We've sold display modules and control boards to other brands for years, and I want our own lines and tooling to build something finished. It's a small desk companion you talk to: it listens, asks an online AI service and answers aloud, with a face on a square colour touch screen. Families and hobby programmers buy it in sets of three, two white and one black, and they'll stack them, one lying across the other two. Plan on 15,000 sets a year, so 45,000 units.

Each unit has to stay within 45 mm wide, 50 mm high and 55 mm deep, and under 60 g. From the front, top and sides it should look like one clean block, with no joints, screws or openings apart from the screen. Our firmware needs an ESP32-S3 with 16 MB flash and 8 MB PSRAM, and draws at 240 x 240 pixels. It runs and charges from USB-C at 5 V, 3 W at most, and must talk for 2.5 hours away from the cable. Speech should be clear both ways at 1 m, and Wi-Fi should hold 10 m from the router indoors. People need a talk button that also serves as the boot button, a power switch, and a reset that nobody hits by accident.

It lives in rooms up to 35 °C, often charging while in use, and it will get knocked off a 750 mm desk. Expect a 50 N thumb on the screen or the back, a 150 N hand leaning on the top, a USB plug shoved in with 60 N and pulled out with 20 N, and 30 N on the talk button or power switch. Final assembly should need no soldering, and our repair bench must be able to change the battery without damaging the case.

**Design reasoning**

**What a 45 mm block has to survive**

The electronics are light work: about 160 mA on average. The hand sets the structure. The largest loads are 150 N on the roof, 60 N through the USB plug and 50 N on the glass. Each needs a path into the case that keeps it off the LCD.

Everything the user plugs in or operates, apart from the touch screen, must be at the back, because the other visible faces stay blank.

**A tube closed from behind**

Two half shells would be easy to fill, but their joint would cross the top or run along the sides. A separate front bezel puts a joint round the front. I choose a one-piece ABS tube with a bulkhead near the screen, and a rear cover that sits inside its open end.

The shell is injection moulded along the tube, which suits 45,000 a year and leaves no parting line on the sides. It needs draft: 0.5° a side, or 0.39 mm over 44.5 mm. The wall is 1.8 mm.

The display sets the width. A stock 1.54 inch module is 31.5 mm wide. Air, a 1 mm ledge each side, play round the glass, a 1.2 mm rim and the draft bring that to 37.4 mm. The long edges have 8.7 mm radii, which leaves flats 20 mm wide. With two units at 38 mm pitch, their roof flats are 18 mm apart, and the third unit's 43 mm flat bridges them.

**Keeping a thumb off the LCD**

If the LCD rested on the bulkhead, a press would go through it. Instead it hangs from the cover glass by the touch film, with 0.8 mm of air behind. The glass sits on a foam tape frame on the shell's ledge: 50 N / 209 mm² = 0.24 MPa. The glass stands 0.5 mm proud of the rim.

**Board lengthwise, cell above it**

A board standing across the tube could carry a rear-facing USB socket, but the plug would push square to the laminate and bend it. It would need props where the cell and speaker want to be. Laid lengthwise, the board takes the push edge-on. Socket, talk switch and power switch then share its rear edge.

The board is 32 mm wide, 36 mm long with its tongue, and 1.2 mm thick. It hangs under an injection-moulded ABS carrier on two screws and a peg. Its front edge bears on an apron over about 24 mm: 60 / (24 × 1.2) = 2.1 MPa. The apron passes the push to the bulkhead. On a pull, the tongue moves 0.3 mm and lands on the cover, whose four screws then share 20 N.

The ESP32-S3 module lies crosswise, with its antenna over a notch in the laminate. The LCD is still only 4.4 mm away and the cell 9 mm.

**Battery and power**

2.5 h × 160 mA = 400 mAh, so I buy a 450 mAh pouch cell, 25 × 27 × 8 mm, with protection and a thermistor. It lies on a foam pad in the carrier's tray. Charging at 150 mA takes about 3.5 hours and leaves USB power for running. The thermistor stops the charge at 45 °C.

**Sound in one small box**

The speaker is 20 mm, 8 ohm and 1 W. The amplifier is limited to 0.73 W, or √(2 × 0.73 / 8) = 0.43 A peak. A closed-cell foam ring, squeezed from 3 to 2 mm, separates front air from back air, and two ribs on the carrier hold the magnet against it. Behind the grille's 19 holes of 1.4 mm lies a woven polyester mesh.

The microphone sits 23 mm from the speaker's centre in a silicone boot. Its inlet is two offset slots with only 0.3 mm in line, so a reset pin pushed into the wrong hole stops on plastic.

**Controls that stop on something solid**

The talk button is a compression-moulded silicone key. After 0.8 mm its flange meets the board's edge, which relieves the switch. The ABS power slider has 1.5 mm of travel between the ends of its slot, and the switch's own detent holds it. Two heels meet the board if the slider is pressed inwards. Reset is behind a 1.2 mm hole.

Key and slider stand 1 mm out of the cover. The mouths of the four screw wells stand 1.3 mm out and meet the floor first in a flat fall on the back.

**Leads, assembly and service**

The cell, speaker and microphone have short leads with keyed plugs. The two display flexes are 69 mm long. Each runs back along the floor, round a U of 4.2 mm radius and forward into its socket.

1. Bond the display to the shell, with its flexes fed through the bulkhead.
2. Screw the board to the carrier, fit pad and cell, and plug the cell in with the power switch off.
3. Lay the cover face down and load the sound parts, light guide, key and slider.
4. With the power slider off, lower the carrier onto the cover. Plug in the speaker just before the two hooks snap, then the microphone.
5. Hold this cassette 32 mm short of home, latch the flexes outside the rim, slide it in and drive four 1.7 mm screws.

For a new battery, the four screws release the cassette, and both flexes are unlatched once it is 32 mm out. The microphone is unplugged, the hooks are spread with a fingernail, and the speaker is unplugged as cover and carrier part. Then the cell is unplugged and peeled off its pad. The price of the clean front is a bonded display, so changing the screen means prising out the glass.

**Check against the brief**

- **Size:** met. 37.4 × 44 × 46.3 mm, including the glass and the rear guards.
- **Mass:** met by estimate, 48 g each; to be weighed.
- **Clean faces and stacking:** met.
- **Processor, memory and pixels:** met by the chosen module and LCD.
- **2.5 hours:** 450 / 160 = 2.8 h on paper; to be tested with real conversations.
- **USB, 3 W:** met. The average is (0.16 + 0.15) × 5 = 1.6 W, but a radio burst at full volume while charging could pass 3 W briefly. The running current therefore passes through the charger, which limits the whole unit to 0.5 A, or 0.5 × 5 = 2.5 W, and lets the cell supply the rest of a burst.
- **Speech at 1 m:** to be tested. The case is the speaker's back volume and leaks a little at the ports and hook windows.
- **Wi-Fi at 10 m:** to be tested. The antenna has less free air than the 15 mm its maker asks for.
- **Rooms to 35 °C:** missed for charging in use. I estimate the cell at 16 °C above the room, so charging pauses above about 29 °C. The cell must be a type that may be charged somewhat above the estimated 35 + 16 = 51 °C and still holds 450 mAh, with the cut-off raised to suit.
- **50 N on the screen:** to be tested. The tape on the ledge sees 0.24 MPa under a centred press, but the glass itself and a press near its edge are unproven.
- **50 N on the back:** to be tested. Pressed in the middle, the cover carries 25 N × 6.3 mm at its row of openings, where 13.8 mm of width is left, partly thinned: about 31 MPa. ABS yields near 40. A press on the row itself is worse, and relies on the board's tongue, 0.3 mm behind, for support.
- **150 N on the roof:** to be tested. Spread by a palm over a built-in span, 150 × 33.8 / 12 = 423 N·mm on 37.6 × 1.8² / 6 = 20.3 mm³ gives 21 MPa, but the corners are not fully rigid.
- **USB push and pull:** the board's edge is good for 60 N. How far the 1.2 mm bulkhead bends into the LCD's air gap is to be tested. The 20 N pull puts about 8 N on each lower screw, which is little. The socket's four soldered legs carry both loads into the board, and are to be tested too.
- **30 N on the controls:** to be tested. Sliding the power knob against its stop gives 30 / (1.6 × 1.6) = 12 MPa if it stays square, but a finger pushes outside the cover and tilts it. When it is on and pressed inwards, its outer heel would find almost no flat edge on a rounded board corner, so the board's rear corners are square and give it 0.9 mm. Pressing is still doubtful: the knob lies wholly below the board, so a press can tip it onto the switch, and whether the switch bears that is to be tested. The talk key is to be tested too: about 6 mm² of rubber takes the push and will squash.
- **Desk fall:** to be tested. The proud glass is the weak side, so it is chemically strengthened. The tape and the touch film's adhesive back it all over, but for a gap of 0.15 mm between them, and the test must show before release that they hold any splinters.
- **Talk, power and reset:** met by a key, a slider and a reset switch behind its 1.2 mm hole.
- **Boot:** not shown yet. The talk switch goes to an input of the ESP32-S3, and the circuit must make that GPIO0, its boot pin, before release.
- **No soldering in final assembly, battery change:** met.

**Open points**

The model that follows lacks these changes, which hold up its release:

- **Cell:** charging when warm.
- **Boot:** the talk switch's input named as GPIO0.

design.py (build123d, millimetres) builds the pieces and their assembly, and ends with product, the parts list, where each made piece names the folder of its shop programs. Its other words: bodies: what moves as one, the first standing still; joins: how the copies of a body hold; joints: a tree, each at 0 in the pose drawn; stops: copies that meet at the end of a range; followers: pushed along until they touch; cables: drawn only; order: each copy with the way it comes from, and how far; show: about six seconds of the product at work; bends: pressed aside as the other moves; yearly: how many are made in a year; spec: the ratings, loads, sizes and flows of such a product. Part 1 of 2:

FILE: design.py
"""Cube AI voice chat companion (ESP32-S3 N16R8, battery and touch): a white unit lying across a black and a white one.

Within a unit, X runs across, Y back from the front rim, and Z up from the axis of the tube.
"""
import math

from build123d import *


# Shell
WIDTH, HEIGHT, DEPTH, CORNER = 37.4, 44, 44.5, 8.7
DRAFT = 0.5  # the tube narrows toward the screen
FRONT_ROUND, REAR_ROUND = 0.8, 0.6
WALL, BULKHEAD, RIB, ROOT_R = 1.8, 1.2, 1, 0.4
GATE_LAND_W = 4  # a flat on the rear rim, underneath
STUB_ROOM_W, STUB_ROOM_H, STUB_L, COVER_GATE_X = 4.4, 3, 0.5, -6  # room for the gate stubs of carrier and cover
PLAY, LEAD_IN = 0.1, 0.3  # room on each side of a seated piece, and the chamfer that guides it in
END_PLAY = 0.3  # between the cover with its controls and the chassis, whose tolerances add up to 0.23

# Display
LENS_W, LENS_H, LENS_R, LENS_T = 34, 40.6, 7, 1.1
LENS_PROUD, LENS_EDGE, LENS_EDGE_R = 0.5, 2.2, 3.6
LIT, LIT_Z, WINDOW = 27.7, 1, 28
TOUCH_T, TAPE_T = 0.2, 0.5
TAIL_W, TAIL_LAP = 4, 0.6  # the touch film's tail, on which its flex is bonded
LCD_W, LCD_H, LCD_T, LCD_R = 31.5, 33.7, 2, 0.3  # the stock 1.54 inch module, with square corners
LCD_PLAY, LCD_GAP = 0.25, 0.8  # air round the LCD and behind it: it hangs on the lens, and the ledge alone takes a press
POCKET_W, POCKET_H, POCKET_R = LCD_W + 2 * LCD_PLAY, LCD_H + 2 * LCD_PLAY, 0.5
BROW_CORE_W, BROW_CORE_H, BROW_CORE_Z = 22, 1.2, 18.8
FLEX_SLOT_W, FLEX_SLOT_H, FLEX_SLOT_Z, FUNNEL = 18.8, 5, -16.5, 5
FLEX_Z, FLEX_PITCH, LCD_WAYS, TOUCH_WAYS, LANE_PLAY = -17.9, 0.5, 12, 6, 0.2
LENS_Y = LENS_T - LENS_PROUD
LEDGE_Y = LENS_Y + TAPE_T
LCD_Y = LEDGE_Y + TOUCH_T
POCKET_Y = LCD_Y + LCD_T + LCD_GAP
BULKHEAD_Y = POCKET_Y + BULKHEAD

# Screws and their bosses
SCREW_D, SCREW_L, PILOT_D, PILOT_DEPTH, CLEAR_D = 1.7, 6, 1.36, 6, 2
HEAD_D, HEAD_H = 3.2, 1.4
BOSS_X, BOSS_Z, BOSS_Y, BOSS_D, BOSS_CORE_D, TIE_H = 12, 15.4, 21, 4.2, 2.2, 5
WELL_D, WELL_BORE, WELL_FLOOR = 6, 4, 1.2

# Rear cover
COVER_T, FORK_H, FORK_LAP = 1.6, 1.4, 1.1
COVER_OUT_Y = DEPTH
COVER_Y = COVER_OUT_Y - COVER_T
HOOK_X, HOOK_T, HOOK_RISE, BARB, BARB_L, RAMP_W, RAMP_L = 15, 1.2, 1.6, 1, 2.6, 1.1, 2  # the draft leaves 0.75 of the barb
HOOK_WINDOW_W, HOOK_WINDOW_H = 2, 3.8
SHUT_OFF = 3  # the lean of faces on which the halves of the mould shut
RESET_D, RESET_DISH_D = 1.2, 2.4
GUIDE_D, GUIDE_FLANGE_D, GUIDE_FLANGE_T = 2, 2.6, 1.3  # light guide

# Speaker and microphone
SPEAKER_D, SPEAKER_T, SPEAKER_RIM_T, MAGNET_D, SPEAKER_Z = 20, 4.5, 2, 12, 7.5
TERMINAL_UP, TERMINAL_T = 8.2, 1
GASKET_BORE, GASKET_T, GASKET_SQUEEZED, MESH_T = 14, 3, 2, 0.2
GRILLE_D, GRILLE_PITCH = 1.4, 2.9  # 19 holes open 15 % of the diaphragm
SEAT_H, SEAT_UPPER_ARC, SEAT_LOWER_ARC = 4, 44, 164
MIC_D, MIC_T, MIC_X, MIC_Z = 4, 1.5, 2.1, -15.6
INLET_W, INLET_H, INLET_DEEP, INLET_STEP = 3, 1, 1, 0.7
BOOT_D, BOOT_H, BOOT_FLOOR, BOOT_GRIP, BOOT_HOLE_D, BOOT_LIP = 6, 2.8, 0.8, 0.15, 2, 0.4
SPEAKER_Y = COVER_Y - MESH_T - GASKET_SQUEEZED

# Carrier and cell
DECK_Z, DECK_T, DECK_W = 1.5, 1.5, 32.8
RAIL_L, RAIL_H, RAIL_T = 18, 1.2, 1.2
TRAY_WALL, TRAY_H, TRAY_PLAY = 1.2, 3.5, 0.3
CATCH_W, CATCH_L = 0.75, 2
PROP_W, PROP_H, PROP_RIB_X, PROP_FOOT_W = 7.2, 7, 3, 8  # holds the speaker on its gasket
CELL_W, CELL_L, CELL_T, CELL_GUARD = 25, 27, 8, 2
PAD_W, PAD_T = 22, 0.5
POST_D, PEG_POST_D, PEG_D, GUSSET_L, GUSSET_H, WEB_H = 3.8, 3, 1.8, 9, 4.2, 5.8
APRON_W, KEEL_Y = 29, 24
DECK_TOP = DECK_Z + DECK_T
CELL_Y = BULKHEAD_Y + TRAY_WALL + TRAY_PLAY
DECK_END_Y = CELL_Y + CELL_L - CELL_GUARD
PROP_Y = CELL_Y + CELL_L + TRAY_PLAY
HOOK_Z = DECK_TOP + HOOK_RISE
BARB_Y = DECK_END_Y - CATCH_L - 2 * PLAY

# Main board
BOARD_W, BOARD_T, BOARD_Z, BOARD_R = 32, 1.2, -7.5, 1
BOARD_FRONT_Y, BOARD_REAR_Y, TONGUE_W = 6.6, 41.2, 12.6
NOTCH_END_Y = 33.7  # the laminate is cut away under the antenna and 8 beyond it
TONGUE_Y = COVER_Y - END_PLAY
FRONT_POST_X, FRONT_POST_Y, REAR_POST_X, REAR_POST_Y = 13.2, 9.4, 7.2, 29.4
BOARD_SCREWS = [(FRONT_POST_X, FRONT_POST_Y), (-REAR_POST_X, REAR_POST_Y)]
BOARD_PEG = (REAR_POST_X, REAR_POST_Y)

# USB Type-C receptacle, its opening, and the relief for a plug's body
USB_W, USB_H, USB_L, USB_MOUTH_W, USB_MOUTH_H, USB_DEEP = 8.94, 3.26, 7.3, 8.34, 2.56, 6.2
USB_LEG_X, USB_LEGS = 4.32, [(3.13, 1.7), (-1.05, 1.2)]
PORT_W, PORT_H, RELIEF_W, RELIEF_H, RELIEF_T = 9.4, 3.7, 12.6, 6.8, 0.6
PORT_Z = BOARD_Z - USB_H / 2

# Hand controls
CONTROL_X, CONTROL_PROUD, FLANGE_T, FLANGE_LAP, CONTROL_PLAY = 11, 1, 0.9, 0.6, 0.15
CAP_W, CAP_H, CAP_ROUND, CAP_FLANGE_H = 5.2, 3.2, 0.5, 5.4
KNOB_X, KNOB_W, KNOB_H, SLIDER_W, SLIDER_T, GRIP_PITCH, GRIP_GROOVE = 12.2, 3.4, 2.6, 7, 1, 1.1, 0.5
PRONG_W, PRONG_H, PRONG_GAP, PRONG_LEAD_IN, LEVER_PLAY = 1.4, 2.4, 0.5, 0.4, 0.2
HEEL_H, HEEL_Z = 1.7, -6.5
TACT_W, TACT_L, TACT_H, TACT_TIP, TACT_TRAVEL = 3.5, 2.9, 1.35, 2.1, 0.2
PLUNGER_W, PLUNGER_H, PLUNGER_L = 1.7, 0.8, 1.4
SWITCH_W, SWITCH_L, SWITCH_H, SWITCH_FACE, SWITCH_TRAVEL = 6.7, 2.6, 1.4, 1.6, 1.5
LEVER_W, LEVER_H, LEVER_TIP, SWITCH_Y = 1.3, 0.8, 3.15, 38.3
SIGNAL_Z = BOARD_Z + BOARD_T + TACT_H / 2
TACT_Y = COVER_Y - FLANGE_T - END_PLAY - TACT_TIP
CAP_TRAVEL = COVER_Y - FLANGE_T - BOARD_REAR_Y  # its play, the switch's stroke, and 0.3 that the rubber gives
PRONG_L = COVER_Y - SLIDER_T - PRONG_GAP - SWITCH_Y - SWITCH_FACE
GUARD_H = CONTROL_PROUD + END_PLAY

# Radio module and sockets
MODULE_W, MODULE_L, MODULE_H, MODULE_BOARD_T, ANTENNA_L = 18, 25.5, 3.1, 0.8, 6
FPC_L, FPC_H, FPC_MOUTH, FPC_Y, LCD_FLEX_X, TOUCH_FLEX_X = 5.6, 2, 4.4, 11.4, -4, 6.7
WIRE_PITCH, SOCKET_L, SOCKET_H, SOCKET_OFFSET, SOCKET_DEEP, MATED_H = 1, 2.9, 4.25, 0.45, 3, 6.3
CELL_SOCKET_X, SPEAKER_SOCKET_X, SOCKET_Y, MIC_SOCKET_Y, PLUG_GRIP = 11.8, -8.5, 35.2, 28, 0.06
ANTENNA_X = ANTENNA_L - BOARD_W / 2

# Units soldered to the board, by reference: x, y, turn, side (1 on top, -1 beneath)
SOLDERED = {
    "U1": ((MODULE_L - BOARD_W) / 2, 16.7, 90, 1),
    "J1": (0, COVER_OUT_Y - RELIEF_T - USB_L / 2, 180, -1),
    "J2": (LCD_FLEX_X, FPC_Y, 180, -1),
    "J3": (TOUCH_FLEX_X, FPC_Y, 180, -1),
    "J4": (CELL_SOCKET_X, SOCKET_Y, 0, 1),
    "J5": (SPEAKER_SOCKET_X, SOCKET_Y, 0, 1),
    "J6": (MIC_X, MIC_SOCKET_Y, 180, -1),
    "SW1": (-CONTROL_X, TACT_Y, 180, -1),
    "SW2": (-CONTROL_X, TACT_Y, 180, 1),
    "SW3": (CONTROL_X, SWITCH_Y, 180, -1),
}
# The leads of cell, speaker and microphone, from pin 1 of their sockets: each wire's net and colour
LEADS = {
    "J4": {"GND": "black", "NTC": "white", "VBAT": "red"},
    "J5": {"SPK_P": "red", "SPK_N": "black"},
    "J6": {"MIC": "red", "GND": "black"},
}

# The stack
PAIR_PITCH, TOP_X, TOP_Y, TOP_TURN = 38, -12.6, 10.9, 56.5


def facing_front(y):
    return Plane((0, y, 0), x_dir=(1, 0, 0), z_dir=(0, -1, 0))


def facing_rear(y):
    """Its x runs as seen from behind, against the unit's X."""
    return Plane((0, y, 0), x_dir=(-1, 0, 0), z_dir=(0, 1, 0))


def facing_down(*origin):
    return Plane(origin, x_dir=(1, 0, 0), z_dir=(0, 0, -1))


def tube(y, inset=0):
    """Width, height and corner radius of the shell at depth y, inset from its outside."""
    less = inset + (DEPTH - y) * math.tan(math.radians(DRAFT))
    return WIDTH - 2 * less, HEIGHT - 2 * less, CORNER - less


def drafted(d, length):
    """Both radii and the height of a round feature that narrows by the draft."""
    return d / 2, d / 2 - length * math.tan(math.radians(DRAFT)), length


def edges_at(builder, axis, place):
    return builder.edges().filter_by_position(axis, place - 0.01, place + 0.01).filter_by(
        lambda edge: abs(edge.bounding_box().size.dot(axis.direction)) < 0.01)


def roots(builder, axis, place, *diameters):
    """The circles on which round features of these diameters stand."""
    return edges_at(builder, axis, place).filter_by(lambda edge: edge.is_closed and round(edge.length / math.pi, 2) in diameters)


ON_FLOOR = (Align.CENTER, Align.CENTER, Align.MIN)
FROM_FRONT = (Align.CENTER, Align.MIN)


def make_shell():
    with BuildPart() as shell:
        with BuildSketch(facing_front(DEPTH)):
            RectangleRounded(*tube(DEPTH))
        extrude(amount=DEPTH, taper=DRAFT)
        fillet(edges_at(shell, Axis.Y, 0), FRONT_ROUND)
        fillet(edges_at(shell, Axis.Y, DEPTH), REAR_ROUND)
        # Room behind the bulkhead
        with BuildSketch(facing_front(DEPTH)):
            RectangleRounded(*tube(DEPTH, WALL))
        extrude(amount=DEPTH - BULKHEAD_Y, taper=DRAFT, mode=Mode.SUBTRACT)
        fillet(edges_at(shell, Axis.Y, BULKHEAD_Y), ROOT_R)
        chamfer(shell.faces().sort_by(Axis.Y)[-1].inner_wires()[0].edges(), LEAD_IN)
        with BuildSketch(facing_front(DEPTH)):
            with Locations((0, PLAY - HEIGHT / 2)):
                Rectangle(GATE_LAND_W, RIB, align=FROM_FRONT)
        extrude(amount=REAR_ROUND)
        # Lens recess
        with BuildSketch(facing_rear(0)):
            RectangleRounded(LENS_W + 2 * PLAY, LENS_H + 2 * PLAY, LENS_R + PLAY)
        extrude(amount=LEDGE_Y, taper=2 * DRAFT, mode=Mode.SUBTRACT)
        # LCD pocket, a groove that cores the ledge above it, and a funnel for both flexes below it
        with BuildSketch(facing_rear(LEDGE_Y)):
            RectangleRounded(POCKET_W, POCKET_H, POCKET_R)
        extrude(amount=POCKET_Y - LEDGE_Y, taper=2 * DRAFT, mode=Mode.SUBTRACT)
        fillet(edges_at(shell, Axis.Y, POCKET_Y), ROOT_R)
        with BuildSketch(facing_front(BULKHEAD_Y)):
            with Locations((0, BROW_CORE_Z)):
                SlotOverall(BROW_CORE_W, BROW_CORE_H)
        extrude(amount=POCKET_Y - LEDGE_Y, taper=DRAFT, mode=Mode.SUBTRACT)
        with BuildSketch(facing_rear(LEDGE_Y)):
            with Locations((0, FLEX_SLOT_Z)):
                RectangleRounded(FLEX_SLOT_W, FLEX_SLOT_H, 1)
        extrude(amount=BULKHEAD_Y - LEDGE_Y, taper=FUNNEL, mode=Mode.SUBTRACT)
        # A window in the bulkhead and a recess in the floor clear the gate stubs of carrier and cover, so that both seat
        with BuildSketch(facing_rear(POCKET_Y)):
            with Locations((0, DECK_Z + DECK_T / 2)):
                RectangleRounded(STUB_ROOM_W, STUB_ROOM_H, ROOT_R)
        extrude(amount=BULKHEAD, taper=DRAFT, mode=Mode.SUBTRACT)
        with BuildSketch(facing_front(DEPTH)):
            with Locations((COVER_GATE_X, WALL - STUB_L - HEIGHT / 2)):
                RectangleRounded(STUB_ROOM_W, STUB_ROOM_H, ROOT_R, align=FROM_FRONT)
        extrude(amount=COVER_T, taper=DRAFT, mode=Mode.SUBTRACT)
        # Two rails on each side wall guide the carrier
        inner_w, inner_h, _ = tube(BULKHEAD_Y, WALL)
        with BuildSketch(facing_rear(BULKHEAD_Y)):
            with Locations((0, DECK_Z + DECK_T / 2)):
                with GridLocations(inner_w, DECK_T + 2 * PLAY + RAIL_T, 2, 2):
                    Rectangle(2 * RAIL_H, RAIL_T)
        extrude(amount=RAIL_L, taper=DRAFT)
        chamfer(edges_at(shell, Axis.Y, BULKHEAD_Y + RAIL_L).filter_by(Axis.X).filter_by_position(Axis.Z, DECK_Z - RAIL_T / 2, DECK_TOP + RAIL_T / 2), LEAD_IN)
        # Ribs on the floor give each flex a lane, which keeps it off the screw bosses
        with BuildSketch(facing_rear(BULKHEAD_Y)):
            for x, ways in ((LCD_FLEX_X, LCD_WAYS), (TOUCH_FLEX_X, TOUCH_WAYS)):
                with Locations((-x, -inner_h / 2)):
                    with GridLocations((ways + 1) * FLEX_PITCH + 2 * LANE_PLAY + RAIL_T, 0, 2, 1):
                        Rectangle(RAIL_T, 2 * RIB)
        extrude(amount=RAIL_L, taper=DRAFT)
        # Four screw bosses, each tied to the wall by a rib and cored from the front
        corners = GridLocations(2 * BOSS_X, 2 * BOSS_Z, 2, 2).local_locations
        with Locations(facing_rear(BULKHEAD_Y)), Locations(*corners):
            Cone(*drafted(BOSS_D, BOSS_Y - BULKHEAD_Y), align=ON_FLOOR)
        fillet(roots(shell, Axis.Y, BULKHEAD_Y, BOSS_D), ROOT_R)
        with BuildSketch(facing_rear(BULKHEAD_Y)):
            with GridLocations(BOSS_X + inner_w / 2, 2 * BOSS_Z, 2, 2):
                Rectangle(inner_w / 2 - BOSS_X + RIB, RIB)
        extrude(amount=TIE_H, taper=DRAFT)
        with Locations(facing_rear(POCKET_Y)), Locations(*corners):
            Cone(*drafted(BOSS_CORE_D, BOSS_Y - PILOT_DEPTH - RIB - POCKET_Y), align=ON_FLOOR, mode=Mode.SUBTRACT)
        with Locations(facing_front(BOSS_Y)), Locations(*corners):
            Cone(*drafted(PILOT_D, PILOT_DEPTH), align=ON_FLOOR, mode=Mode.SUBTRACT)
            Cone(PILOT_D / 2 + LEAD_IN, 0, PILOT_D / 2 + LEAD_IN, align=ON_FLOOR, mode=Mode.SUBTRACT)
    return shell.part


def hook_tapers():
    """Each hook narrows toward its tip in line with its window, whose three free sides lean by the shut-off angle"""
    with BuildPart(mode=Mode.PRIVATE) as tapers:
        with BuildSketch(facing_front(COVER_OUT_Y)):
            with Locations((0, HOOK_Z)):
                with GridLocations(2 * HOOK_X, 0, 2, 1):
                    Rectangle(2 * HOOK_WINDOW_W, HOOK_WINDOW_H)
        extrude(amount=COVER_OUT_Y - BARB_Y + BARB_L, taper=SHUT_OFF)
    return tapers.part


def hook_windows():
    """Two wedges that run from the outside of the cover to the barbs of its hooks"""
    tapers = hook_tapers()
    with BuildPart(mode=Mode.PRIVATE) as windows:
        with BuildSketch(facing_front(COVER_OUT_Y)):
            with Locations((0, HOOK_Z)):
                with GridLocations(2 * HOOK_X - HOOK_WINDOW_W, 0, 2, 1):
                    Rectangle(HOOK_WINDOW_W, HOOK_WINDOW_H)
        extrude(amount=COVER_OUT_Y - BARB_Y, taper=DRAFT)
        add(tapers, mode=Mode.INTERSECT)
    return windows.part


def make_rear_cover():
    """Flush in the end of the tube, with every port and control; it clips to the chassis, and the two slide in as one cassette"""
    tapers, windows = hook_tapers(), hook_windows()
    with BuildPart() as cover:
        with BuildSketch(facing_rear(COVER_Y)):
            RectangleRounded(*tube(COVER_Y, WALL + PLAY))
        extrude(amount=COVER_T, taper=DRAFT)
        chamfer(edges_at(cover, Axis.Y, COVER_Y), LEAD_IN)
        fillet(edges_at(cover, Axis.Y, COVER_OUT_Y), LEAD_IN)
        # Screw wells
        corners = GridLocations(2 * BOSS_X, 2 * BOSS_Z, 2, 2).local_locations
        with Locations(facing_front(COVER_Y)), Locations(*corners):
            Cone(*drafted(WELL_D, COVER_Y - BOSS_Y), align=ON_FLOOR)
        chamfer(edges_at(cover, Axis.Y, BOSS_Y), LEAD_IN)
        fillet(roots(cover, Axis.Y, COVER_Y, WELL_D), ROOT_R)
        # Their mouths stand out further than button and slider, and take a fall on the back
        with Locations(facing_rear(COVER_OUT_Y)), Locations(*corners):
            Cone(*drafted(WELL_D, GUARD_H), align=ON_FLOOR)
        fillet(edges_at(cover, Axis.Y, COVER_OUT_Y + GUARD_H), ROOT_R)
        with Locations(facing_front(COVER_OUT_Y + GUARD_H)), Locations(*corners):
            Cone(*drafted(WELL_BORE, COVER_OUT_Y + GUARD_H - BOSS_Y - WELL_FLOOR), align=ON_FLOOR, mode=Mode.SUBTRACT)
        with Locations(facing_front(BOSS_Y)), Locations(*corners):
            Hole(CLEAR_D / 2, WELL_FLOOR)
        # Two arcs seat the speaker; the lower one also stiffens the middle of the cover
        with BuildSketch(facing_front(COVER_Y)):
            with Locations((0, SPEAKER_Z)):
                for middle, arc in ((90, SEAT_UPPER_ARC), (270, SEAT_LOWER_ARC)):
                    with BuildLine(mode=Mode.PRIVATE) as seat:
                        CenterArc((0, 0), (SPEAKER_D + RIB) / 2 + PLAY, middle - arc / 2, arc)
                    SlotArc(seat.wire(), RIB)
        extrude(amount=SEAT_H, taper=DRAFT)
        chamfer(edges_at(cover, Axis.Y, COVER_Y - SEAT_H), LEAD_IN)
        # Socket for the microphone's boot
        with Locations(facing_front(COVER_Y)), Locations((MIC_X, MIC_Z)):
            Cone(*drafted(BOOT_D + 2 * RIB, BOOT_H), align=ON_FLOOR)
        with Locations(facing_front(COVER_Y - BOOT_H)):
            with Locations((MIC_X, MIC_Z)):
                CounterSinkHole(BOOT_D / 2 - BOOT_GRIP, BOOT_D / 2 - BOOT_GRIP + LEAD_IN, BOOT_H, 90)
        # Its inlet is a dog-leg of two blind slots: sound passes, and a pin or a drip ends on the cover
        for plane, z in ((facing_front(COVER_OUT_Y), MIC_Z - INLET_STEP), (facing_front(COVER_Y + INLET_DEEP), MIC_Z)):
            with BuildSketch(plane):
                with Locations((MIC_X, z)):
                    SlotOverall(INLET_W, INLET_H)
            extrude(amount=INLET_DEEP, mode=Mode.SUBTRACT)
        # Two forks take the board's tongue, and so centre socket and switches behind their openings
        with BuildSketch(facing_front(COVER_Y)):
            with Locations((0, BOARD_Z + BOARD_T / 2)):
                with GridLocations(TONGUE_W + PLAY + RIB - FORK_LAP, 0, 2, 1):
                    Rectangle(FORK_LAP + PLAY + RIB, BOARD_T + 2 * (PLAY + RIB))
        extrude(amount=FORK_H, taper=DRAFT)
        with BuildSketch(facing_front(COVER_Y)):
            with Locations((0, BOARD_Z + BOARD_T / 2)):
                Rectangle(TONGUE_W + 2 * PLAY, BOARD_T + 2 * PLAY)
        extrude(amount=FORK_H, mode=Mode.SUBTRACT)
        chamfer(edges_at(cover, Axis.Y, COVER_Y - FORK_H), LEAD_IN)
        # Two hooks snap behind the carrier's catches, and are spread with a nail once the cassette is out
        with BuildPart():
            with BuildSketch(facing_front(COVER_Y)):
                with Locations((0, HOOK_Z)):
                    with GridLocations(2 * HOOK_X + HOOK_T - BARB, 0, 2, 1):
                        Rectangle(HOOK_T + BARB, HOOK_WINDOW_H)
            extrude(amount=COVER_Y - BARB_Y + BARB_L, taper=DRAFT)
            add(tapers, mode=Mode.INTERSECT)
        add(windows, mode=Mode.SUBTRACT)
        with BuildSketch(Plane.XY.offset(HOOK_Z)):
            barb_x, tip_y = HOOK_X - BARB, BARB_Y - BARB_L
            Polygon((-barb_x - RAMP_W, tip_y), (barb_x + RAMP_W, tip_y), (barb_x, tip_y + RAMP_L), (-barb_x, tip_y + RAMP_L), align=None)
        extrude(amount=HOOK_WINDOW_H / 2, both=True, mode=Mode.SUBTRACT)
        # Grille, USB-C port, button, the slot whose ends stop the slider, light guide, and the dished hole for reset
        with BuildSketch(facing_front(COVER_OUT_Y)):
            with Locations((0, SPEAKER_Z)):
                Circle(GRILLE_D / 2)
                for ring in (1, 2):
                    with PolarLocations(ring * GRILLE_PITCH, 6 * ring):
                        Circle(GRILLE_D / 2)
            with Locations((0, PORT_Z)):
                SlotOverall(PORT_W, PORT_H)
            with Locations((-CONTROL_X, PORT_Z)):
                SlotOverall(CAP_W + 2 * CONTROL_PLAY, CAP_H + 2 * CONTROL_PLAY)
            with Locations((KNOB_X, PORT_Z)):
                RectangleRounded(KNOB_W + SWITCH_TRAVEL, KNOB_H + 2 * CONTROL_PLAY, 0.5)
            with Locations((KNOB_X, SIGNAL_Z)):
                Circle(GUIDE_D / 2)
        extrude(amount=COVER_T, mode=Mode.SUBTRACT)
        with Locations(facing_rear(COVER_OUT_Y)), Locations((CONTROL_X, SIGNAL_Z)):
            CounterSinkHole(RESET_D / 2, RESET_DISH_D / 2, COVER_T, 90)
        chamfer(edges_at(cover, Axis.Y, COVER_Y).filter_by(lambda edge: abs(edge.center().X) < PORT_W / 2 + PLAY and abs(edge.center().Z - PORT_Z) < PORT_H / 2 + PLAY), LEAD_IN)
        with BuildSketch(facing_front(COVER_OUT_Y)):
            with Locations((0, PORT_Z)):
                RectangleRounded(RELIEF_W, RELIEF_H, 2)
        extrude(amount=RELIEF_T, taper=DRAFT, mode=Mode.SUBTRACT)
    return cover.part


def make_carrier():
    """A tray for the cell, with posts for the board beneath it; it slides out with the cover"""
    tray_x = CELL_W / 2 + TRAY_PLAY + TRAY_WALL / 2
    magnet_y = SPEAKER_Y - SPEAKER_T
    post_h = DECK_Z - BOARD_Z - BOARD_T
    with BuildPart() as carrier:
        # Deck, with a tongue under the speaker's prop; on both sides of this, the plugs of cell and speaker stand free for a finger
        with BuildSketch(Plane.XY.offset(DECK_Z)) as deck:
            with Locations((0, BULKHEAD_Y)):
                Rectangle(DECK_W, DECK_END_Y - BULKHEAD_Y, align=FROM_FRONT)
                Rectangle(PROP_FOOT_W, magnet_y - BULKHEAD_Y, align=FROM_FRONT)
            chamfer(deck.vertices().group_by(Axis.Y)[0], 1)
            fillet(deck.vertices().filter_by_position(Axis.Y, DECK_END_Y - PLAY, COVER_Y), ROOT_R)
        extrude(amount=DECK_T)
        # Tray walls, which end in the catches for the cover's hooks
        with BuildSketch(Plane.XY.offset(DECK_TOP)):
            with Locations((0, BULKHEAD_Y)):
                Rectangle(2 * tray_x, TRAY_WALL, align=FROM_FRONT)
                with GridLocations(2 * tray_x, 0, 2, 1):
                    Rectangle(TRAY_WALL, DECK_END_Y - BULKHEAD_Y, align=FROM_FRONT)
            with Locations((0, DECK_END_Y - CATCH_L)):
                with GridLocations(2 * tray_x + CATCH_W, 0, 2, 1):
                    Rectangle(TRAY_WALL + CATCH_W, CATCH_L, align=FROM_FRONT)
        extrude(amount=TRAY_H, taper=DRAFT)
        chamfer(edges_at(carrier, Axis.Z, DECK_TOP + TRAY_H), LEAD_IN)
        # Rear wall, whose ribs bear on the speaker's magnet
        with BuildSketch(Plane.XY.offset(DECK_TOP)):
            with Locations((0, PROP_Y)):
                Rectangle(PROP_W, TRAY_WALL, align=FROM_FRONT)
                with GridLocations(2 * PROP_RIB_X, 0, 2, 1):
                    Rectangle(TRAY_WALL, magnet_y - PROP_Y, align=FROM_FRONT)
        extrude(amount=PROP_H, taper=DRAFT)
        # Two screw posts and a locating peg
        with Locations(*[facing_down(x, y, DECK_Z) for x, y in BOARD_SCREWS]):
            Cone(*drafted(POST_D, post_h), align=ON_FLOOR)
        with Locations(facing_down(*BOARD_PEG, DECK_Z)):
            Cone(*drafted(PEG_POST_D, post_h), align=ON_FLOOR)
            with Locations((0, 0, post_h)):
                Cylinder(PEG_D / 2, BOARD_T + LEAD_IN, align=ON_FLOOR)
        chamfer(edges_at(carrier, Axis.Z, BOARD_Z - LEAD_IN), LEAD_IN)
        fillet(roots(carrier, Axis.Z, DECK_Z, POST_D, PEG_POST_D), ROOT_R)
        # Gussets on the rear posts take the pull of the USB plug, and two keels stiffen the tongue
        with BuildSketch(Plane.XY.offset(DECK_Z)):
            with Locations((0, REAR_POST_Y)):
                with GridLocations(2 * REAR_POST_X, 0, 2, 1):
                    Rectangle(TRAY_WALL, GUSSET_L, align=(Align.CENTER, Align.MAX))
            with Locations((0, KEEL_Y)):
                with GridLocations(2 * PROP_RIB_X, 0, 2, 1):
                    Rectangle(RIB, magnet_y - KEEL_Y, align=FROM_FRONT)
        extrude(amount=GUSSET_H, dir=(0, 0, -1), taper=DRAFT)
        # An apron squares the board and carries the plug's push from its front edge to the bulkhead
        with BuildSketch(Plane.XY.offset(DECK_Z)):
            with Locations((0, BULKHEAD_Y)):
                Rectangle(APRON_W, BOARD_FRONT_Y - BULKHEAD_Y, align=FROM_FRONT)
        extrude(amount=DECK_Z - BOARD_Z + LEAD_IN, dir=(0, 0, -1), taper=DRAFT)
        chamfer(edges_at(carrier, Axis.Z, BOARD_Z - LEAD_IN).filter_by(Axis.X), LEAD_IN)
        # Webs tie the front post to the apron, and the rear posts to each other
        with BuildSketch(Plane.XY.offset(DECK_Z)):
            with Locations((FRONT_POST_X, BULKHEAD_Y + LEAD_IN)):
                Rectangle(TRAY_WALL, FRONT_POST_Y + GUSSET_L - BULKHEAD_Y, align=FROM_FRONT)
            with Locations((0, REAR_POST_Y)):
                Rectangle(2 * REAR_POST_X, TRAY_WALL)
        extrude(amount=WEB_H, dir=(0, 0, -1), taper=DRAFT)
        with Locations(*[facing_down(x, y, BOARD_Z + BOARD_T) for x, y in BOARD_SCREWS]):
            CounterSinkHole(PILOT_D / 2, CLEAR_D / 2, PILOT_DEPTH, 90)
    return carrier.part


def make_button_cap():
    """A silicone key of Shore 80 A, whose flange lies against the inside of the cover, at y = 0.

    Past the click it gives round the plunger until the flange lands on the board's edge, which takes the rest of the push
    """
    with BuildPart() as cap:
        with BuildSketch(facing_front(0)):
            RectangleRounded(CAP_W + 2 * FLANGE_LAP, CAP_FLANGE_H, 1)
        extrude(amount=FLANGE_T, taper=DRAFT)
        with BuildSketch(facing_rear(0)):
            SlotOverall(CAP_W, CAP_H)
        extrude(amount=COVER_T + CONTROL_PROUD, taper=DRAFT)
        fillet(edges_at(cap, Axis.Y, COVER_T + CONTROL_PROUD), CAP_ROUND)
    return cap.part


def make_slider():
    """Its plate runs on the inside of the cover, at y = 0, and its knob stops at the ends of the slot"""
    lever_top = BOARD_Z - (SWITCH_H - LEVER_H) / 2 - PORT_Z
    knob_y = COVER_T + CONTROL_PROUD
    with BuildPart() as slider:
        with BuildSketch(facing_front(0)):
            RectangleRounded(SLIDER_W, KNOB_H + 2 * FLANGE_LAP, 0.5)
        extrude(amount=SLIDER_T, taper=DRAFT)
        # The knob is set away from the USB plug, and ribbed for a fingertip
        with BuildSketch(facing_rear(0)):
            RectangleRounded(KNOB_W, KNOB_H, 0.5)
        extrude(amount=knob_y, taper=DRAFT)
        chamfer(edges_at(slider, Axis.Y, knob_y), LEAD_IN)
        with BuildSketch():
            with Locations((0, knob_y)):
                with GridLocations(GRIP_PITCH, 0, 2, 1):
                    Rectangle(GRIP_GROOVE, GRIP_GROOVE, rotation=45)
        extrude(amount=KNOB_H / 2, both=True, mode=Mode.SUBTRACT)
        # The flared fork throws the lever; the switch's detent draws it the last 0.2, so at each stop it stands free in the fork
        with BuildSketch(facing_front(-SLIDER_T)):
            with Locations((CONTROL_X - KNOB_X, lever_top)):
                with GridLocations(LEVER_W + 2 * LEVER_PLAY + PRONG_W, 0, 2, 1):
                    Rectangle(PRONG_W, PRONG_H, align=(Align.CENTER, Align.MAX))
        extrude(amount=PRONG_L, taper=DRAFT)
        chamfer(edges_at(slider, Axis.Y, -SLIDER_T - PRONG_L), PRONG_LEAD_IN)
        # Pressed or twisted, it lands with two heels on the board's edge before the fork reaches the switch
        with BuildSketch(facing_front(0)):
            with Locations((0, HEEL_Z - PORT_Z)):
                with GridLocations(SLIDER_W - PRONG_W, 0, 2, 1):
                    Rectangle(PRONG_W, HEEL_H, align=(Align.CENTER, Align.MAX))
        extrude(amount=COVER_Y - BOARD_REAR_Y - END_PLAY, taper=DRAFT)
    return slider.part


def make_light_guide():
    """Bonded into the cover up to its flange, at z = 0; it carries the status light out"""
    with BuildPart() as guide:
        Cylinder(GUIDE_D / 2 - PLAY, COVER_T, align=(Align.CENTER, Align.CENTER, Align.MAX))
        chamfer(edges_at(guide, Axis.Z, -COVER_T), LEAD_IN)
        Cone(*drafted(GUIDE_FLANGE_D, GUIDE_FLANGE_T), align=ON_FLOOR)
    return guide.part


def make_microphone_boot():
    """Stretched 8 % round the capsule; its lip presses it onto the floor, which seals it to the inlet in the cover"""
    with BuildPart() as boot:
        Cylinder(BOOT_D / 2, BOOT_H, align=ON_FLOOR)
        chamfer(edges_at(boot, Axis.Z, 0), LEAD_IN)
        with Locations((0, 0, BOOT_FLOOR)):
            Cylinder(MIC_D / 2 - BOOT_GRIP, MIC_T - BOOT_GRIP, align=ON_FLOOR, mode=Mode.SUBTRACT)
        with Locations((0, 0, BOOT_H)):
            CounterSinkHole(MIC_D / 2 - BOOT_LIP, MIC_D / 2 - BOOT_GRIP, BOOT_H - BOOT_FLOOR, 90)
            Hole(BOOT_HOLE_D / 2)
    return boot.part


def make_lens_tape():
    """A black frame of double-sided foam tape: it holds the lens on its ledge and keeps dust out"""
    with BuildPart() as tape:
        with BuildSketch():
            RectangleRounded(LENS_W, LENS_H, LENS_R)
            with Locations((0, LIT_Z)):
                RectangleRounded(WINDOW, WINDOW, 0.5, mode=Mode.SUBTRACT)
        extrude(amount=TAPE_T)
    return tape.part


def make_cell_pad():
    """Double-sided foam tape"""
    with BuildPart() as pad:
        with BuildSketch():
            RectangleRounded(PAD_W, PAD_W, 2)
        extrude(amount=PAD_T)
    return pad.part


def make_speaker_gasket():
    """Closed-cell foam, adhesive on both faces, drawn at its free thickness and squeezed by a third"""
    with BuildPart() as gasket:
        Cylinder(SPEAKER_D / 2, GASKET_T, align=ON_FLOOR)
        Hole(GASKET_BORE / 2)
    return gasket.part


def make_dust_mesh():
    """Woven polyester, open to sound, with an adhesive edge"""
    with BuildPart() as mesh:
        Cylinder(SPEAKER_D / 2, MESH_T, align=ON_FLOOR)
    return mesh.part


def make_main_board():
    """The bare board, with a tongue that carries the USB-C socket up to the cover, and a notch over which the antenna stands in free air"""
    with BuildPart() as board:
        with BuildSketch() as laminate:
            with Locations((0, BOARD_FRONT_Y)):
                Rectangle(BOARD_W, BOARD_REAR_Y - BOARD_FRONT_Y, align=FROM_FRONT)
                Rectangle(TONGUE_W, TONGUE_Y - BOARD_FRONT_Y, align=FROM_FRONT)
            with Locations((ANTENNA_X, NOTCH_END_Y)):
                Rectangle(BOARD_W, NOTCH_END_Y, align=Align.MAX, mode=Mode.SUBTRACT)
            # The rear corners stay square: the slider's outer heel lands on one of them
            fillet(laminate.vertices().filter_by(lambda corner: abs(corner.X) > TONGUE_W and corner.Y < BOARD_REAR_Y - BOARD_R), BOARD_R)
            fillet(laminate.vertices().filter_by(lambda corner: abs(corner.X) < TONGUE_W), BOARD_R / 2)
            with Locations(*BOARD_SCREWS, BOARD_PEG):
                Circle(CLEAR_D / 2, mode=Mode.SUBTRACT)
            for y, length in USB_LEGS:
                with Locations((0, SOLDERED["J1"][1] - y)):
                    with GridLocations(2 * USB_LEG_X, 0, 2, 1):
                        SlotOverall(length, 0.6, rotation=90, mode=Mode.SUBTRACT)
        extrude(amount=BOARD_T)
    return board.part


# Bought units

def make_lens():
    """Cover glass whose edge is ground down in an arc"""
    more = LENS_EDGE_R - LENS_EDGE
    with BuildPart() as lens:
        with BuildSketch(Plane.XY.offset(LENS_T)):
            RectangleRounded(LENS_W + 2 * more, LENS_H + 2 * more, LENS_R + more)
        extrude(amount=-2 * LENS_EDGE_R)
        fillet(edges_at(lens, Axis.Z, LENS_T), LENS_EDGE_R)
        with BuildSketch():
            RectangleRounded(LENS_W, LENS_H, LENS_R)
        extrude(amount=LENS_T, mode=Mode.INTERSECT)
    return lens.part


def make_touch_sensor():
    """Clear film; a pad of optical adhesive fills the tape's window and bonds it to the lens"""
    with BuildPart() as film:
        with BuildSketch():
            RectangleRounded(LCD_W, LCD_H, LCD_R)
            with Locations((TOUCH_FLEX_X, FLEX_Z - TAIL_LAP)):
                Rectangle(TAIL_W, LCD_H / 2, align=FROM_FRONT)
        extrude(amount=TOUCH_T)
        with BuildSketch(Plane.XY.offset(TOUCH_T)):
            with Locations((0, LIT_Z)):
                RectangleRounded(LIT, LIT, 0.4)
        extrude(amount=TAPE_T)
    return film.part


def make_lcd():
    """Glass cell and backlight in one frame, whose border the tape covers"""
    with BuildPart() as lcd:
        with BuildSketch():
            RectangleRounded(LCD_W, LCD_H, LCD_R)
        extrude(amount=LCD_T)
    return lcd.part


def make_cell():
    """Pouch cell; its protection circuit is taped into the rear end"""
    with BuildPart() as cell:
        with BuildSketch(facing_rear(0)):
            RectangleRounded(CELL_W, CELL_T, 1.5, align=FROM_FRONT)
        extrude(amount=CELL_L - CELL_GUARD)
        with BuildSketch(facing_rear(CELL_L - CELL_GUARD)):
            with Locations((0, CELL_T / 2)):
                RectangleRounded(CELL_W, CELL_T - 2, 1)
        extrude(amount=CELL_GUARD)
    return cell.part


def make_speaker():
    """Guard plate at z = 0, magnet and terminal board behind it"""
    with BuildPart() as speaker:
        Cylinder(SPEAKER_D / 2, SPEAKER_RIM_T, align=ON_FLOOR)
        chamfer(edges_at(speaker, Axis.Z, SPEAKER_RIM_T), 0.5)
        Cylinder(MAGNET_D / 2, SPEAKER_T, align=ON_FLOOR)
        fillet(edges_at(speaker, Axis.Z, SPEAKER_T), 0.5)
        with Locations((0, TERMINAL_UP, SPEAKER_RIM_T)):
            Box(5, 1.6, TERMINAL_T, align=ON_FLOOR)
        with BuildSketch():
            Circle(1.5)
            with PolarLocations(4.5, 6):
                Circle(1.5)
        extrude(amount=0.6, mode=Mode.SUBTRACT)
    return speaker.part


def make_microphone():
    """Electret capsule, sound inlet at z = 0"""
    with BuildPart() as capsule:
        Cylinder(MIC_D / 2, MIC_T, align=ON_FLOOR)
        fillet(capsule.edges().filter_by(GeomType.CIRCLE), 0.2)
        Cylinder(0.4, 0.3, align=ON_FLOOR, mode=Mode.SUBTRACT)
    return capsule.part


def make_radio_module():
    """Shielded module; its printed antenna is the bare end"""
    with BuildPart() as module:
        Box(MODULE_W, MODULE_L, MODULE_BOARD_T, align=ON_FLOOR)
        with Locations((0, -ANTENNA_L / 2, 0)):
            Box(MODULE_W - 2.2, MODULE_L - ANTENNA_L - 2, MODULE_H, align=ON_FLOOR)
        fillet(edges_at(module, Axis.Z, MODULE_H), 0.3)
    return module.part


def make_usb_socket():
    """USB Type-C receptacle with four legs through the board"""
    with BuildPart() as socket:
        with BuildSketch(facing_rear(-USB_L / 2)):
            SlotOverall(USB_W, USB_H, align=FROM_FRONT)
        extrude(amount=USB_L)
        for y, length in USB_LEGS:
            with Locations((0, y, -1)):
                with GridLocations(2 * USB_LEG_X, 0, 2, 1):
                    Box(0.28, length - 0.4, 1 + USB_H / 2, align=ON_FLOOR)
        with BuildSketch(facing_rear(-USB_L / 2)):
            with Locations((0, USB_H / 2)):
                SlotOverall(USB_MOUTH_W, USB_MOUTH_H)
        extrude(amount=USB_DEEP, mode=Mode.SUBTRACT)
        with BuildSketch(facing_front(USB_DEEP - USB_L / 2)):
            with Locations((0, USB_H / 2)):
                Rectangle(6.7, 0.7)
        extrude(amount=4.5)
    return socket.part


def make_flex_socket(ways):
    """Flip-lock socket for a flex of 0.5 mm pitch"""
    with BuildPart() as socket:
        with Locations((0, FPC_L / 2 - FPC_MOUTH, 0)):
            Box(ways * FLEX_PITCH + 3, FPC_L, FPC_H, align=ON_FLOOR)
        with GridLocations(FLEX_PITCH, 0, ways, 1):
            with Locations((0, FPC_L - FPC_MOUTH + 0.5, 0)):
                Box(0.2, 1, 0.2, align=ON_FLOOR)
        with Locations((0, -FPC_MOUTH, FPC_H / 2)):
            Box((ways + 1) * FLEX_PITCH + PLAY, FPC_L, 0.5, mode=Mode.SUBTRACT)
    return socket.part


def make_wire_socket(ways):
    """Upright socket of 1 mm pitch; its mouth has a key"""
    with BuildPart() as socket:
        with Locations((0, SOCKET_OFFSET, 0)):
            Box(ways * WIRE_PITCH + 2, SOCKET_L, SOCKET_H, align=ON_FLOOR)
        with BuildSketch(Plane.XY.offset(SOCKET_H)):
            with Locations((0, SOCKET_OFFSET)):
                Rectangle(ways * WIRE_PITCH + 1, 1.8)
            with Locations((0, SOCKET_OFFSET + 1)):
                Rectangle(0.8, 0.4)
        extrude(amount=-SOCKET_DEEP, mode=Mode.SUBTRACT)
    return socket.part


def make_wire_plug(ways):
    """Keyed crimp housing, as mated"""
    with BuildPart() as plug:
        with BuildSketch(Plane.XY.offset(SOCKET_H)):
            with Locations((0, SOCKET_OFFSET)):
                Rectangle(ways * WIRE_PITCH + 1 + PLUG_GRIP, 1.8)
            with Locations((0, SOCKET_OFFSET + 1)):
                Rectangle(0.7, 0.3)
        extrude(amount=-SOCKET_DEEP)
        chamfer(edges_at(plug, Axis.Z, SOCKET_H - SOCKET_DEEP).filter_by(lambda edge: edge.length > 1.5), 0.1)
        with Locations((0, SOCKET_OFFSET, SOCKET_H)):
            Box(ways * WIRE_PITCH + 1.6, 2.6, MATED_H - SOCKET_H, align=ON_FLOOR)
    return plug.part


def make_tact_switch():
    """Case of a side-push switch"""
    with BuildPart() as case:
        Box(TACT_W, TACT_L, TACT_H, align=ON_FLOOR)
        with GridLocations(TACT_W, 1.44, 2, 2):
            Box(1, 0.6, 0.15, align=ON_FLOOR)
        with BuildSketch(facing_rear(-TACT_TIP)):
            with Locations((0, TACT_H / 2)):
                Rectangle(PLUNGER_W + PLAY, PLUNGER_H + PLAY)
        extrude(amount=PLUNGER_L + TACT_TRAVEL, mode=Mode.SUBTRACT)
    return case.part


def make_tact_plunger():
    with BuildPart() as plunger:
        with BuildSketch(facing_rear(-TACT_TIP)):
            with Locations((0, TACT_H / 2)):
                Rectangle(PLUNGER_W, PLUNGER_H)
        extrude(amount=PLUNGER_L)
    return plunger.part


def make_slide_switch():
    """Case of a side-lever slide switch"""
    with BuildPart() as case:
        with Locations((0, SWITCH_L / 2 - SWITCH_FACE, 0)):
            Box(SWITCH_W, SWITCH_L, SWITCH_H, align=ON_FLOOR)
            with GridLocations(SWITCH_W, 2.2, 2, 2):
                Box(1, 0.4, 0.15, align=ON_FLOOR)
        with BuildSketch(facing_rear(-SWITCH_FACE)):
            with Locations((0, SWITCH_H / 2)):
                Rectangle(LEVER_W + SWITCH_TRAVEL, LEVER_H + PLAY)
        extrude(amount=SWITCH_FACE, mode=Mode.SUBTRACT)
    return case.part


def make_switch_lever():
    with BuildPart() as lever:
        with BuildSketch(facing_front(0)):
            with Locations((0, SWITCH_H / 2)):
                Rectangle(LEVER_W, LEVER_H)
        extrude(amount=LEVER_TIP)
    return lever.part


def make_screw():
    """Thread-forming pan head screw, cross recess"""
    with BuildPart() as screw:
        with BuildSketch(Plane.XZ):
            Polygon((0, -SCREW_L), (0.15, -SCREW_L), (SCREW_D / 2, 0.8 * SCREW_D - SCREW_L), (SCREW_D / 2, 0), (HEAD_D / 2, 0), (HEAD_D / 2, HEAD_H), (0, HEAD_H), align=None)
        revolve(axis=Axis.Z)
        fillet(edges_at(screw, Axis.Z, HEAD_H).filter_by(GeomType.CIRCLE), 0.6)
        with BuildSketch(Plane.XY.offset(HEAD_H)):
            Rectangle(1.7, 0.4)
            Rectangle(0.4, 1.7)
        extrude(amount=-0.8, mode=Mode.SUBTRACT)
    return screw.part


# Places. A unit lies on its drafted underside; the top one lies on the roofs of the other two.
HALF_FRONT = tube(0)[1] / 2
LYING = Rot(DRAFT, 0, 0) * Pos(0, 0, HALF_FRONT)
ROOF = LYING * Pos(0, 0, HALF_FRONT) * Rot(DRAFT, 0, 0)
PAIR = Pos(0, -DEPTH / 2, 0) * Rot(0, 0, TOP_TURN) * Pos(-TOP_X, -TOP_Y, 0)
TOP = PAIR * ROOF * Pos(TOP_X, TOP_Y, 0) * Rot(0, 0, -TOP_TURN) * LYING
RIGHT = PAIR * Pos(PAIR_PITCH / 2, 0, 0) * LYING
BLACK = PAIR * Pos(-PAIR_PITCH / 2, 0, 0) * LYING
WHITE = [TOP, RIGHT]
UNITS = [*WHITE, BLACK]


def upright(y, z=0, x=0):
    """Stands a flat piece across the tube at depth y, with its z toward the screen."""
    return Pos(x, y, z) * Rot(90, 0, 0)


def on_board(reference):
    x, y, turn, side = SOLDERED[reference]
    return Pos(x, y, BOARD_Z + BOARD_T) * Rot(0, 0, turn) if side > 0 else Pos(x, y, BOARD_Z) * Rot(0, 180, 0) * Rot(0, 0, turn)


CAP_AT = Pos(-CONTROL_X, COVER_Y, PORT_Z)
SWITCHED_ON = Pos(SWITCH_TRAVEL / 2, 0, 0)
SLIDER_AT = SWITCHED_ON * Pos(KNOB_X, COVER_Y, PORT_Z)
SCREWS_AT = [Pos(x, y, BOARD_Z) * Rot(180, 0, 0) for x, y in BOARD_SCREWS]
SCREWS_AT += [Pos(x, BOSS_Y + WELL_FLOOR, z) * Rot(-90, 0, 0) for x in (-BOSS_X, BOSS_X) for z in (-BOSS_Z, BOSS_Z)]

if __name__ == "__main__":
    shell, cover, cap, slider = make_shell(), make_rear_cover(), make_button_cap(), make_slider()

    def each(piece, *places, units=UNITS):
        return [unit * place * piece for unit in units for place in places or [Pos()]]

    assembly = Compound(children=[
        *each(shell, units=WHITE),  # White shell
        BLACK * shell,  # Black shell-1
        *each(cover, units=WHITE),  # White rear cover
        BLACK * cover,  # Black rear cover-1
        *each(cap, CAP_AT, units=WHITE),  # White button cap
        BLACK * CAP_AT * cap,  # Black button cap-1
        *each(slider, SLIDER_AT, units=WHITE),  # White slider
        BLACK * SLIDER_AT * slider,  # Black slider-1
        *each(make_lens(), upright(LENS_Y)),  # Lens
        *each(make_touch_sensor(), upright(LCD_Y)),  # Touch sensor
        *each(make_lens_tape(), upright(LEDGE_Y)),  # Lens tape
        *each(make_lcd(), upright(LCD_Y + LCD_T)),  # LCD
        *each(make_carrier()),  # Carrier
        *each(make_cell_pad(), Pos(0, CELL_Y + (CELL_L - CELL_GUARD) / 2, DECK_TOP)),  # Cell pad
        *each(make_cell(), Pos(0, CELL_Y, DECK_TOP + PAD_T)),  # Cell
        *each(make_main_board(), Pos(0, 0, BOARD_Z)),  # Main board
        *each(make_radio_module(), on_board("U1")),  # Radio module
        *each(make_usb_socket(), on_board("J1")),  # USB socket
        *each(make_flex_socket(LCD_WAYS), on_board("J2")),  # LCD socket
        *each(make_flex_socket(TOUCH_WAYS), on_board("J3")),  # Touch socket
        *each(make_wire_socket(3), on_board("J4")),  # Cell socket
        *each(make_wire_plug(3), on_board("J4")),  # Cell plug
        *each(make_wire_socket(2), on_board("J5"), on_board("J6")),  # Audio socket
        *each(make_wire_plug(2), on_board("J5"), on_board("J6")),  # Audio plug
        *each(make_tact_switch(), on_board("SW1"), on_board("SW2")),  # Tact switch
        *each(make_tact_plunger(), on_board("SW1"), on_board("SW2")),  # Tact plunger
        *each(make_slide_switch(), on_board("SW3")),  # Power switch
        *each(make_switch_lever(), SWITCHED_ON * on_board("SW3")),  # Switch lever
        *each(make_dust_mesh(), upright(COVER_Y, SPEAKER_Z)),  # Dust mesh
        *each(make_speaker_gasket(), upright(COVER_Y - MESH_T, SPEAKER_Z)),  # Speaker gasket
        *each(make_speaker(), upright(SPEAKER_Y, SPEAKER_Z)),  # Speaker
        *each(make_light_guide(), upright(COVER_Y, SIGNAL_Z, KNOB_X)),  # Light guide
        *each(make_microphone_boot(), upright(COVER_Y, MIC_Z, MIC_X)),  # Microphone boot
        *each(make_microphone(), upright(COVER_Y - BOOT_FLOOR, MIC_Z, MIC_X)),  # Microphone
        *each(make_screw(), *SCREWS_AT),  # Screw
    ])


def spot(unit, *point):
    return list((unit * Pos(*point)).position)


def way(unit, *direction):
    return list((unit * Pos(*direction)).position - unit.position)


def copies(n):
    """The names of the copies in unit n: 1 on top, 2 white below, 3 black."""
    def name(piece, k=1):
        if piece in ("shell", "rear cover", "button cap", "slider"):
            return f"White {piece}-{n}" if n <= len(WHITE) else f"Black {piece}-1"
        count = {"Screw": len(SCREWS_AT), "Audio socket": 2, "Audio plug": 2, "Tact switch": 2, "Tact plunger": 2}.get(piece, 1)
        return f"{piece}-{(n - 1) * count + k}"
    return name


AFT, FORE, UP, DOWN, WEST = (0, 1, 0), (0, -1, 0), (0, 0, 1), (0, 0, -1), (-1, 0, 0)
FLEX_FLOOR_Z, FLEX_LOOP_Y, FLEX_LOOP_R, FLEX_RAMP = -19.6, 35, 4.2, 7
WIRE_BEND, CELL_LEAD_X, CELL_BOW_X, MIC_BOW_Z = 2.3, 10.6, 12.5, -18


def strands(unit, d, step, finishes, route):
    """Conductors side by side, each a step from the last, along a route of (point, heading)."""
    return [{"d": d, "finish": finish, "through": [
        ["cases", spot(unit, *(Vector(point) + step * (k - (len(finishes) - 1) / 2))), way(unit, *heading)]
        for point, heading in route]} for k, finish in enumerate(finishes)]


def flex(unit, x, ways, start):
    """Aft in its lane on the floor, round one U, and forward into its socket. The socket draws the U along as the cassette slides in, so it folds itself."""
    r, mouth_y, socket_z = FLEX_LOOP_R, FPC_Y + FPC_MOUTH, BOARD_Z - FPC_H / 2
    back_z = FLEX_FLOOR_Z + 2 * r
    route = [*start, (BULKHEAD_Y, FLEX_Z, AFT), (BULKHEAD_Y + FLEX_RAMP, FLEX_FLOOR_Z, AFT), (FLEX_LOOP_Y, FLEX_FLOOR_Z, AFT), (FLEX_LOOP_Y + r, FLEX_FLOOR_Z + r, UP),
             (FLEX_LOOP_Y, back_z, FORE), (mouth_y + FLEX_RAMP, back_z, FORE), (mouth_y, socket_z, FORE), (mouth_y - FPC_L / 2, socket_z, FORE)]
    return strands(unit, 0.3, Vector(FLEX_PITCH, 0, 0), ["#c8781e plastic"] * ways, [((x, y, z), heading) for y, z, heading in route])


def lead(unit, reference, d, route):
    """Wires along a route and into the plug of a socket, whose pins count along its own x."""
    socket = on_board(reference)
    return strands(unit, d, Vector(way(socket, WIRE_PITCH, 0, 0)), [f"{colour} plastic" for colour in LEADS[reference].values()],
                   [*route, (spot(socket, 0, SOCKET_OFFSET, MATED_H), way(socket, *DOWN))])


def cables(unit):
    """The three leads stay within the cassette. They are 17 to 21 long, and would need over 30 to reach a screw boss."""
    r, plug_y, lcd_y = WIRE_BEND, SOCKET_Y + SOCKET_OFFSET, LCD_Y + LCD_T / 2
    lcd = [(lcd_y, -LCD_H / 2, DOWN), (lcd_y - LCD_H / 2 - FLEX_Z, FLEX_Z, AFT)]
    cell_z = DECK_TOP + PAD_T + CELL_T - 2
    cell = [((CELL_LEAD_X, CELL_Y + CELL_L, cell_z), AFT), ((CELL_BOW_X, plug_y + r, cell_z), AFT), ((CELL_BOW_X, plug_y + 2 * r, cell_z - r), DOWN),
            ((CELL_BOW_X, plug_y + r, cell_z - 2 * r), FORE), ((CELL_SOCKET_X, plug_y, cell_z - 3 * r), DOWN)]
    terminal, slant = Vector(0, SPEAKER_Y - SPEAKER_RIM_T - TERMINAL_T, SPEAKER_Z + TERMINAL_UP), Vector(-1, 0, -1).normalized()
    speaker = [(terminal, FORE), (terminal + (Vector(FORE) + slant) * r, slant), ((SPEAKER_SOCKET_X, plug_y, SPEAKER_Z - r), DOWN)]
    mic_y, low_y = COVER_Y - BOOT_FLOOR - MIC_T, MIC_SOCKET_Y - SOCKET_OFFSET
    microphone = [((MIC_X, mic_y, MIC_Z), FORE), ((MIC_X, low_y + r, MIC_BOW_Z), FORE), ((MIC_X, low_y, MIC_BOW_Z + r), UP)]
    return [*flex(unit, LCD_FLEX_X, LCD_WAYS, lcd), *flex(unit, TOUCH_FLEX_X, TOUCH_WAYS, [(LCD_Y, FLEX_Z, AFT)]),
            *lead(unit, "J4", 0.7, cell), *lead(unit, "J5", 0.6, speaker), *lead(unit, "J6", 0.6, microphone)]


bodies, joins, joints, stops, followers, order = {"cases": []}, [], [], [], [], []
for n, unit in enumerate(UNITS, 1):
    c = copies(n)
    aft, fore, up, down = (way(unit, *v) for v in (AFT, FORE, UP, DOWN))
    on_top = [c("Radio module"), c("Cell socket"), c("Audio socket")]
    beneath = [c("USB socket"), c("LCD socket"), c("Touch socket"), c("Audio socket", 2)]
    bodies |= {f"talk button {n}": [c("button cap")], f"talk plunger {n}": [c("Tact plunger")], f"reset plunger {n}": [c("Tact plunger", 2)],
               f"power slider {n}": [c("slider")], f"power lever {n}": [c("Switch lever")]}
    # The light guide takes a drop of UV glue; the others hold by adhesive films, whose thickness is in the tapes and the touch film
    joins += [[c(a), c(b), "glue"] for a, b in [
        ("Touch sensor", "Lens"), ("Lens tape", "Lens"), ("LCD", "Touch sensor"), ("Lens tape", "shell"),
        ("Cell pad", "Carrier"), ("Cell", "Cell pad"), ("Dust mesh", "rear cover"), ("Speaker gasket", "Dust mesh"), ("Speaker", "Speaker gasket"),
        ("Light guide", "rear cover")]]
    joins += [[part, c("Main board"), "solder"] for part in [*on_top, *beneath, c("Tact switch"), c("Tact switch", 2), c("Power switch")]]
    joins += [[c("Microphone boot"), c("rear cover"), "press"], [c("Microphone"), c("Microphone boot"), "press"], [c("rear cover"), c("Carrier"), "snap"]]
    # The plugs hold by their makers' friction locks, and pull out by hand
    joins += [[c("Cell plug"), c("Cell socket"), "press"], [c("Audio plug"), c("Audio socket"), "press"], [c("Audio plug", 2), c("Audio socket", 2), "press"]]
    joints += [
        {"name": f"talk {n}", "type": "slide", "on": "cases", "moves": f"talk button {n}", "at": spot(unit, -CONTROL_X, COVER_Y, PORT_Z), "axis": fore,
         "range": [0, CAP_TRAVEL], "holds_by": "hand"},  # the switch's dome pushes it back; in its end play it floats
        {"name": f"talk switch {n}", "type": "slide", "on": "cases", "moves": f"talk plunger {n}", "at": spot(unit, -CONTROL_X, TACT_Y + TACT_TIP, BOARD_Z - TACT_H / 2), "axis": fore,
         "range": [0, TACT_TRAVEL], "holds_by": [c("Tact plunger"), c("Tact switch")]},
        {"name": f"reset {n}", "type": "slide", "on": "cases", "moves": f"reset plunger {n}", "at": spot(unit, -CONTROL_X, TACT_Y + TACT_TIP, SIGNAL_Z), "axis": fore,
         "range": [0, TACT_TRAVEL], "holds_by": [c("Tact plunger", 2), c("Tact switch", 2)]},
        {"name": f"power {n}", "type": "slide", "on": "cases", "moves": f"power slider {n}", "at": spot(unit, KNOB_X, COVER_Y, PORT_Z), "axis": way(unit, *WEST),
         "range": [0, SWITCH_TRAVEL], "holds_by": [c("slider"), c("Switch lever")]},  # the lever's detent keeps the setting
        {"name": f"power switch {n}", "type": "slide", "on": "cases", "moves": f"power lever {n}", "at": spot(unit, CONTROL_X, SWITCH_Y, BOARD_Z - SWITCH_H / 2), "axis": way(unit, *WEST),
         "range": [0, SWITCH_TRAVEL], "holds_by": [c("Switch lever"), c("Power switch")]}]
    stops += [{"joint": f"talk {n}", "at": 0, "between": [c("button cap"), c("rear cover")]},
              {"joint": f"talk {n}", "at": CAP_TRAVEL, "between": [c("button cap"), c("Main board")]},
              {"joint": f"talk switch {n}", "at": TACT_TRAVEL, "between": [c("Tact plunger"), c("Tact switch")]},
              {"joint": f"reset {n}", "at": TACT_TRAVEL, "between": [c("Tact plunger", 2), c("Tact switch", 2)]},
              *({"joint": f"power {n}", "at": end, "between": [c("slider"), c("rear cover")]} for end in (0, SWITCH_TRAVEL))]
    followers += [{"joint": f"talk switch {n}", "between": [c("Tact plunger"), c("button cap")], "toward": -1},
                  {"joint": f"power switch {n}", "between": [c("Switch lever"), c("slider")], "pushed": True}]

    def put(names, side, travel=12):
        return {"put": names, "from": side, "travel": travel}

    # The back lies face down in a nest, so button and slider stay in their openings until the chassis is clipped on and shuts them in.
    # Knob and lever are both pushed to their inner stops first: that lines the fork up, and it meets the lever in open view.
    # There the switch is off, and it stays off from before the cell is plugged in until both flexes are latched.
    # The plugs are crimped on the leads; the speaker's goes in from the side while the chassis is still 5 short of home
    # The cassette halts in a nest 32 short of home, with its nose in the tube: both flex sockets then face outward, outside the rim, and are latched.
    order += [
        {"group": f"display {n}", "steps": [{"put": [c("Lens")]}, put([c("Lens tape")], aft), put([c("Touch sensor")], aft), put([c("LCD")], aft)]},
        {"group": f"board {n}", "steps": [
            {"put": [c("Main board")]}, put(beneath, down), put([c("Tact switch"), c("Tact plunger")], down), put([c("Power switch"), c("Switch lever")], down),
            put(on_top, up), put([c("Tact switch", 2), c("Tact plunger", 2)], up)]},
        {"group": f"back {n}", "steps": [
            {"put": [c("rear cover")]}, put([c("Dust mesh")], fore, 30), put([c("Speaker gasket")], fore, 30), put([c("Speaker")], fore, 30),
            put([c("Microphone boot")], fore, 30), put([c("Microphone")], fore, 30), put([c("Light guide")], fore, 30),
            put([c("button cap"), c("slider")], fore, 30)]},
        {"group": f"chassis {n}", "steps": [
            {"put": [c("Carrier")]}, put([f"@board {n}"], down, 20), put([c("Screw"), c("Screw", 2)], down), put([c("Cell pad")], up), put([c("Cell")], up),
            put([c("Cell plug"), c("Audio plug")], up, 20)]},
        {"group": f"cassette {n}", "steps": [{"put": [f"@back {n}"]}, put([f"@chassis {n}"], fore, 25), put([c("Audio plug", 2)], down)]},
        {"group": f"unit {n}", "steps": [
            {"put": [c("shell")]}, put([f"@display {n}"], fore), put([f"@cassette {n}"], aft, 40), put([c("Screw", k) for k in (3, 4, 5, 6)], aft, 35)]}]
order += [{"put": ["@unit 2"], "from": [0, 0, 1], "travel": 20}, {"put": ["@unit 3"], "from": way(BLACK, *WEST), "travel": 20}, {"put": ["@unit 1"], "from": [0, 0, 1], "travel": 20}]
joins += [["White shell-1", "White shell-2", "rests"], ["White shell-1", "Black shell-1", "rests"]]


def every(control, to, seconds):
    return {"move": {f"{control} {n + 1}": to for n in range(len(UNITS))}, "seconds": seconds}


TACT = "side-push tactile switch EVQP7A, 2.2 N, 12 V 50 mA"
SLIDE = "slide switch PCM12 with detent, 6 V 0.3 A"
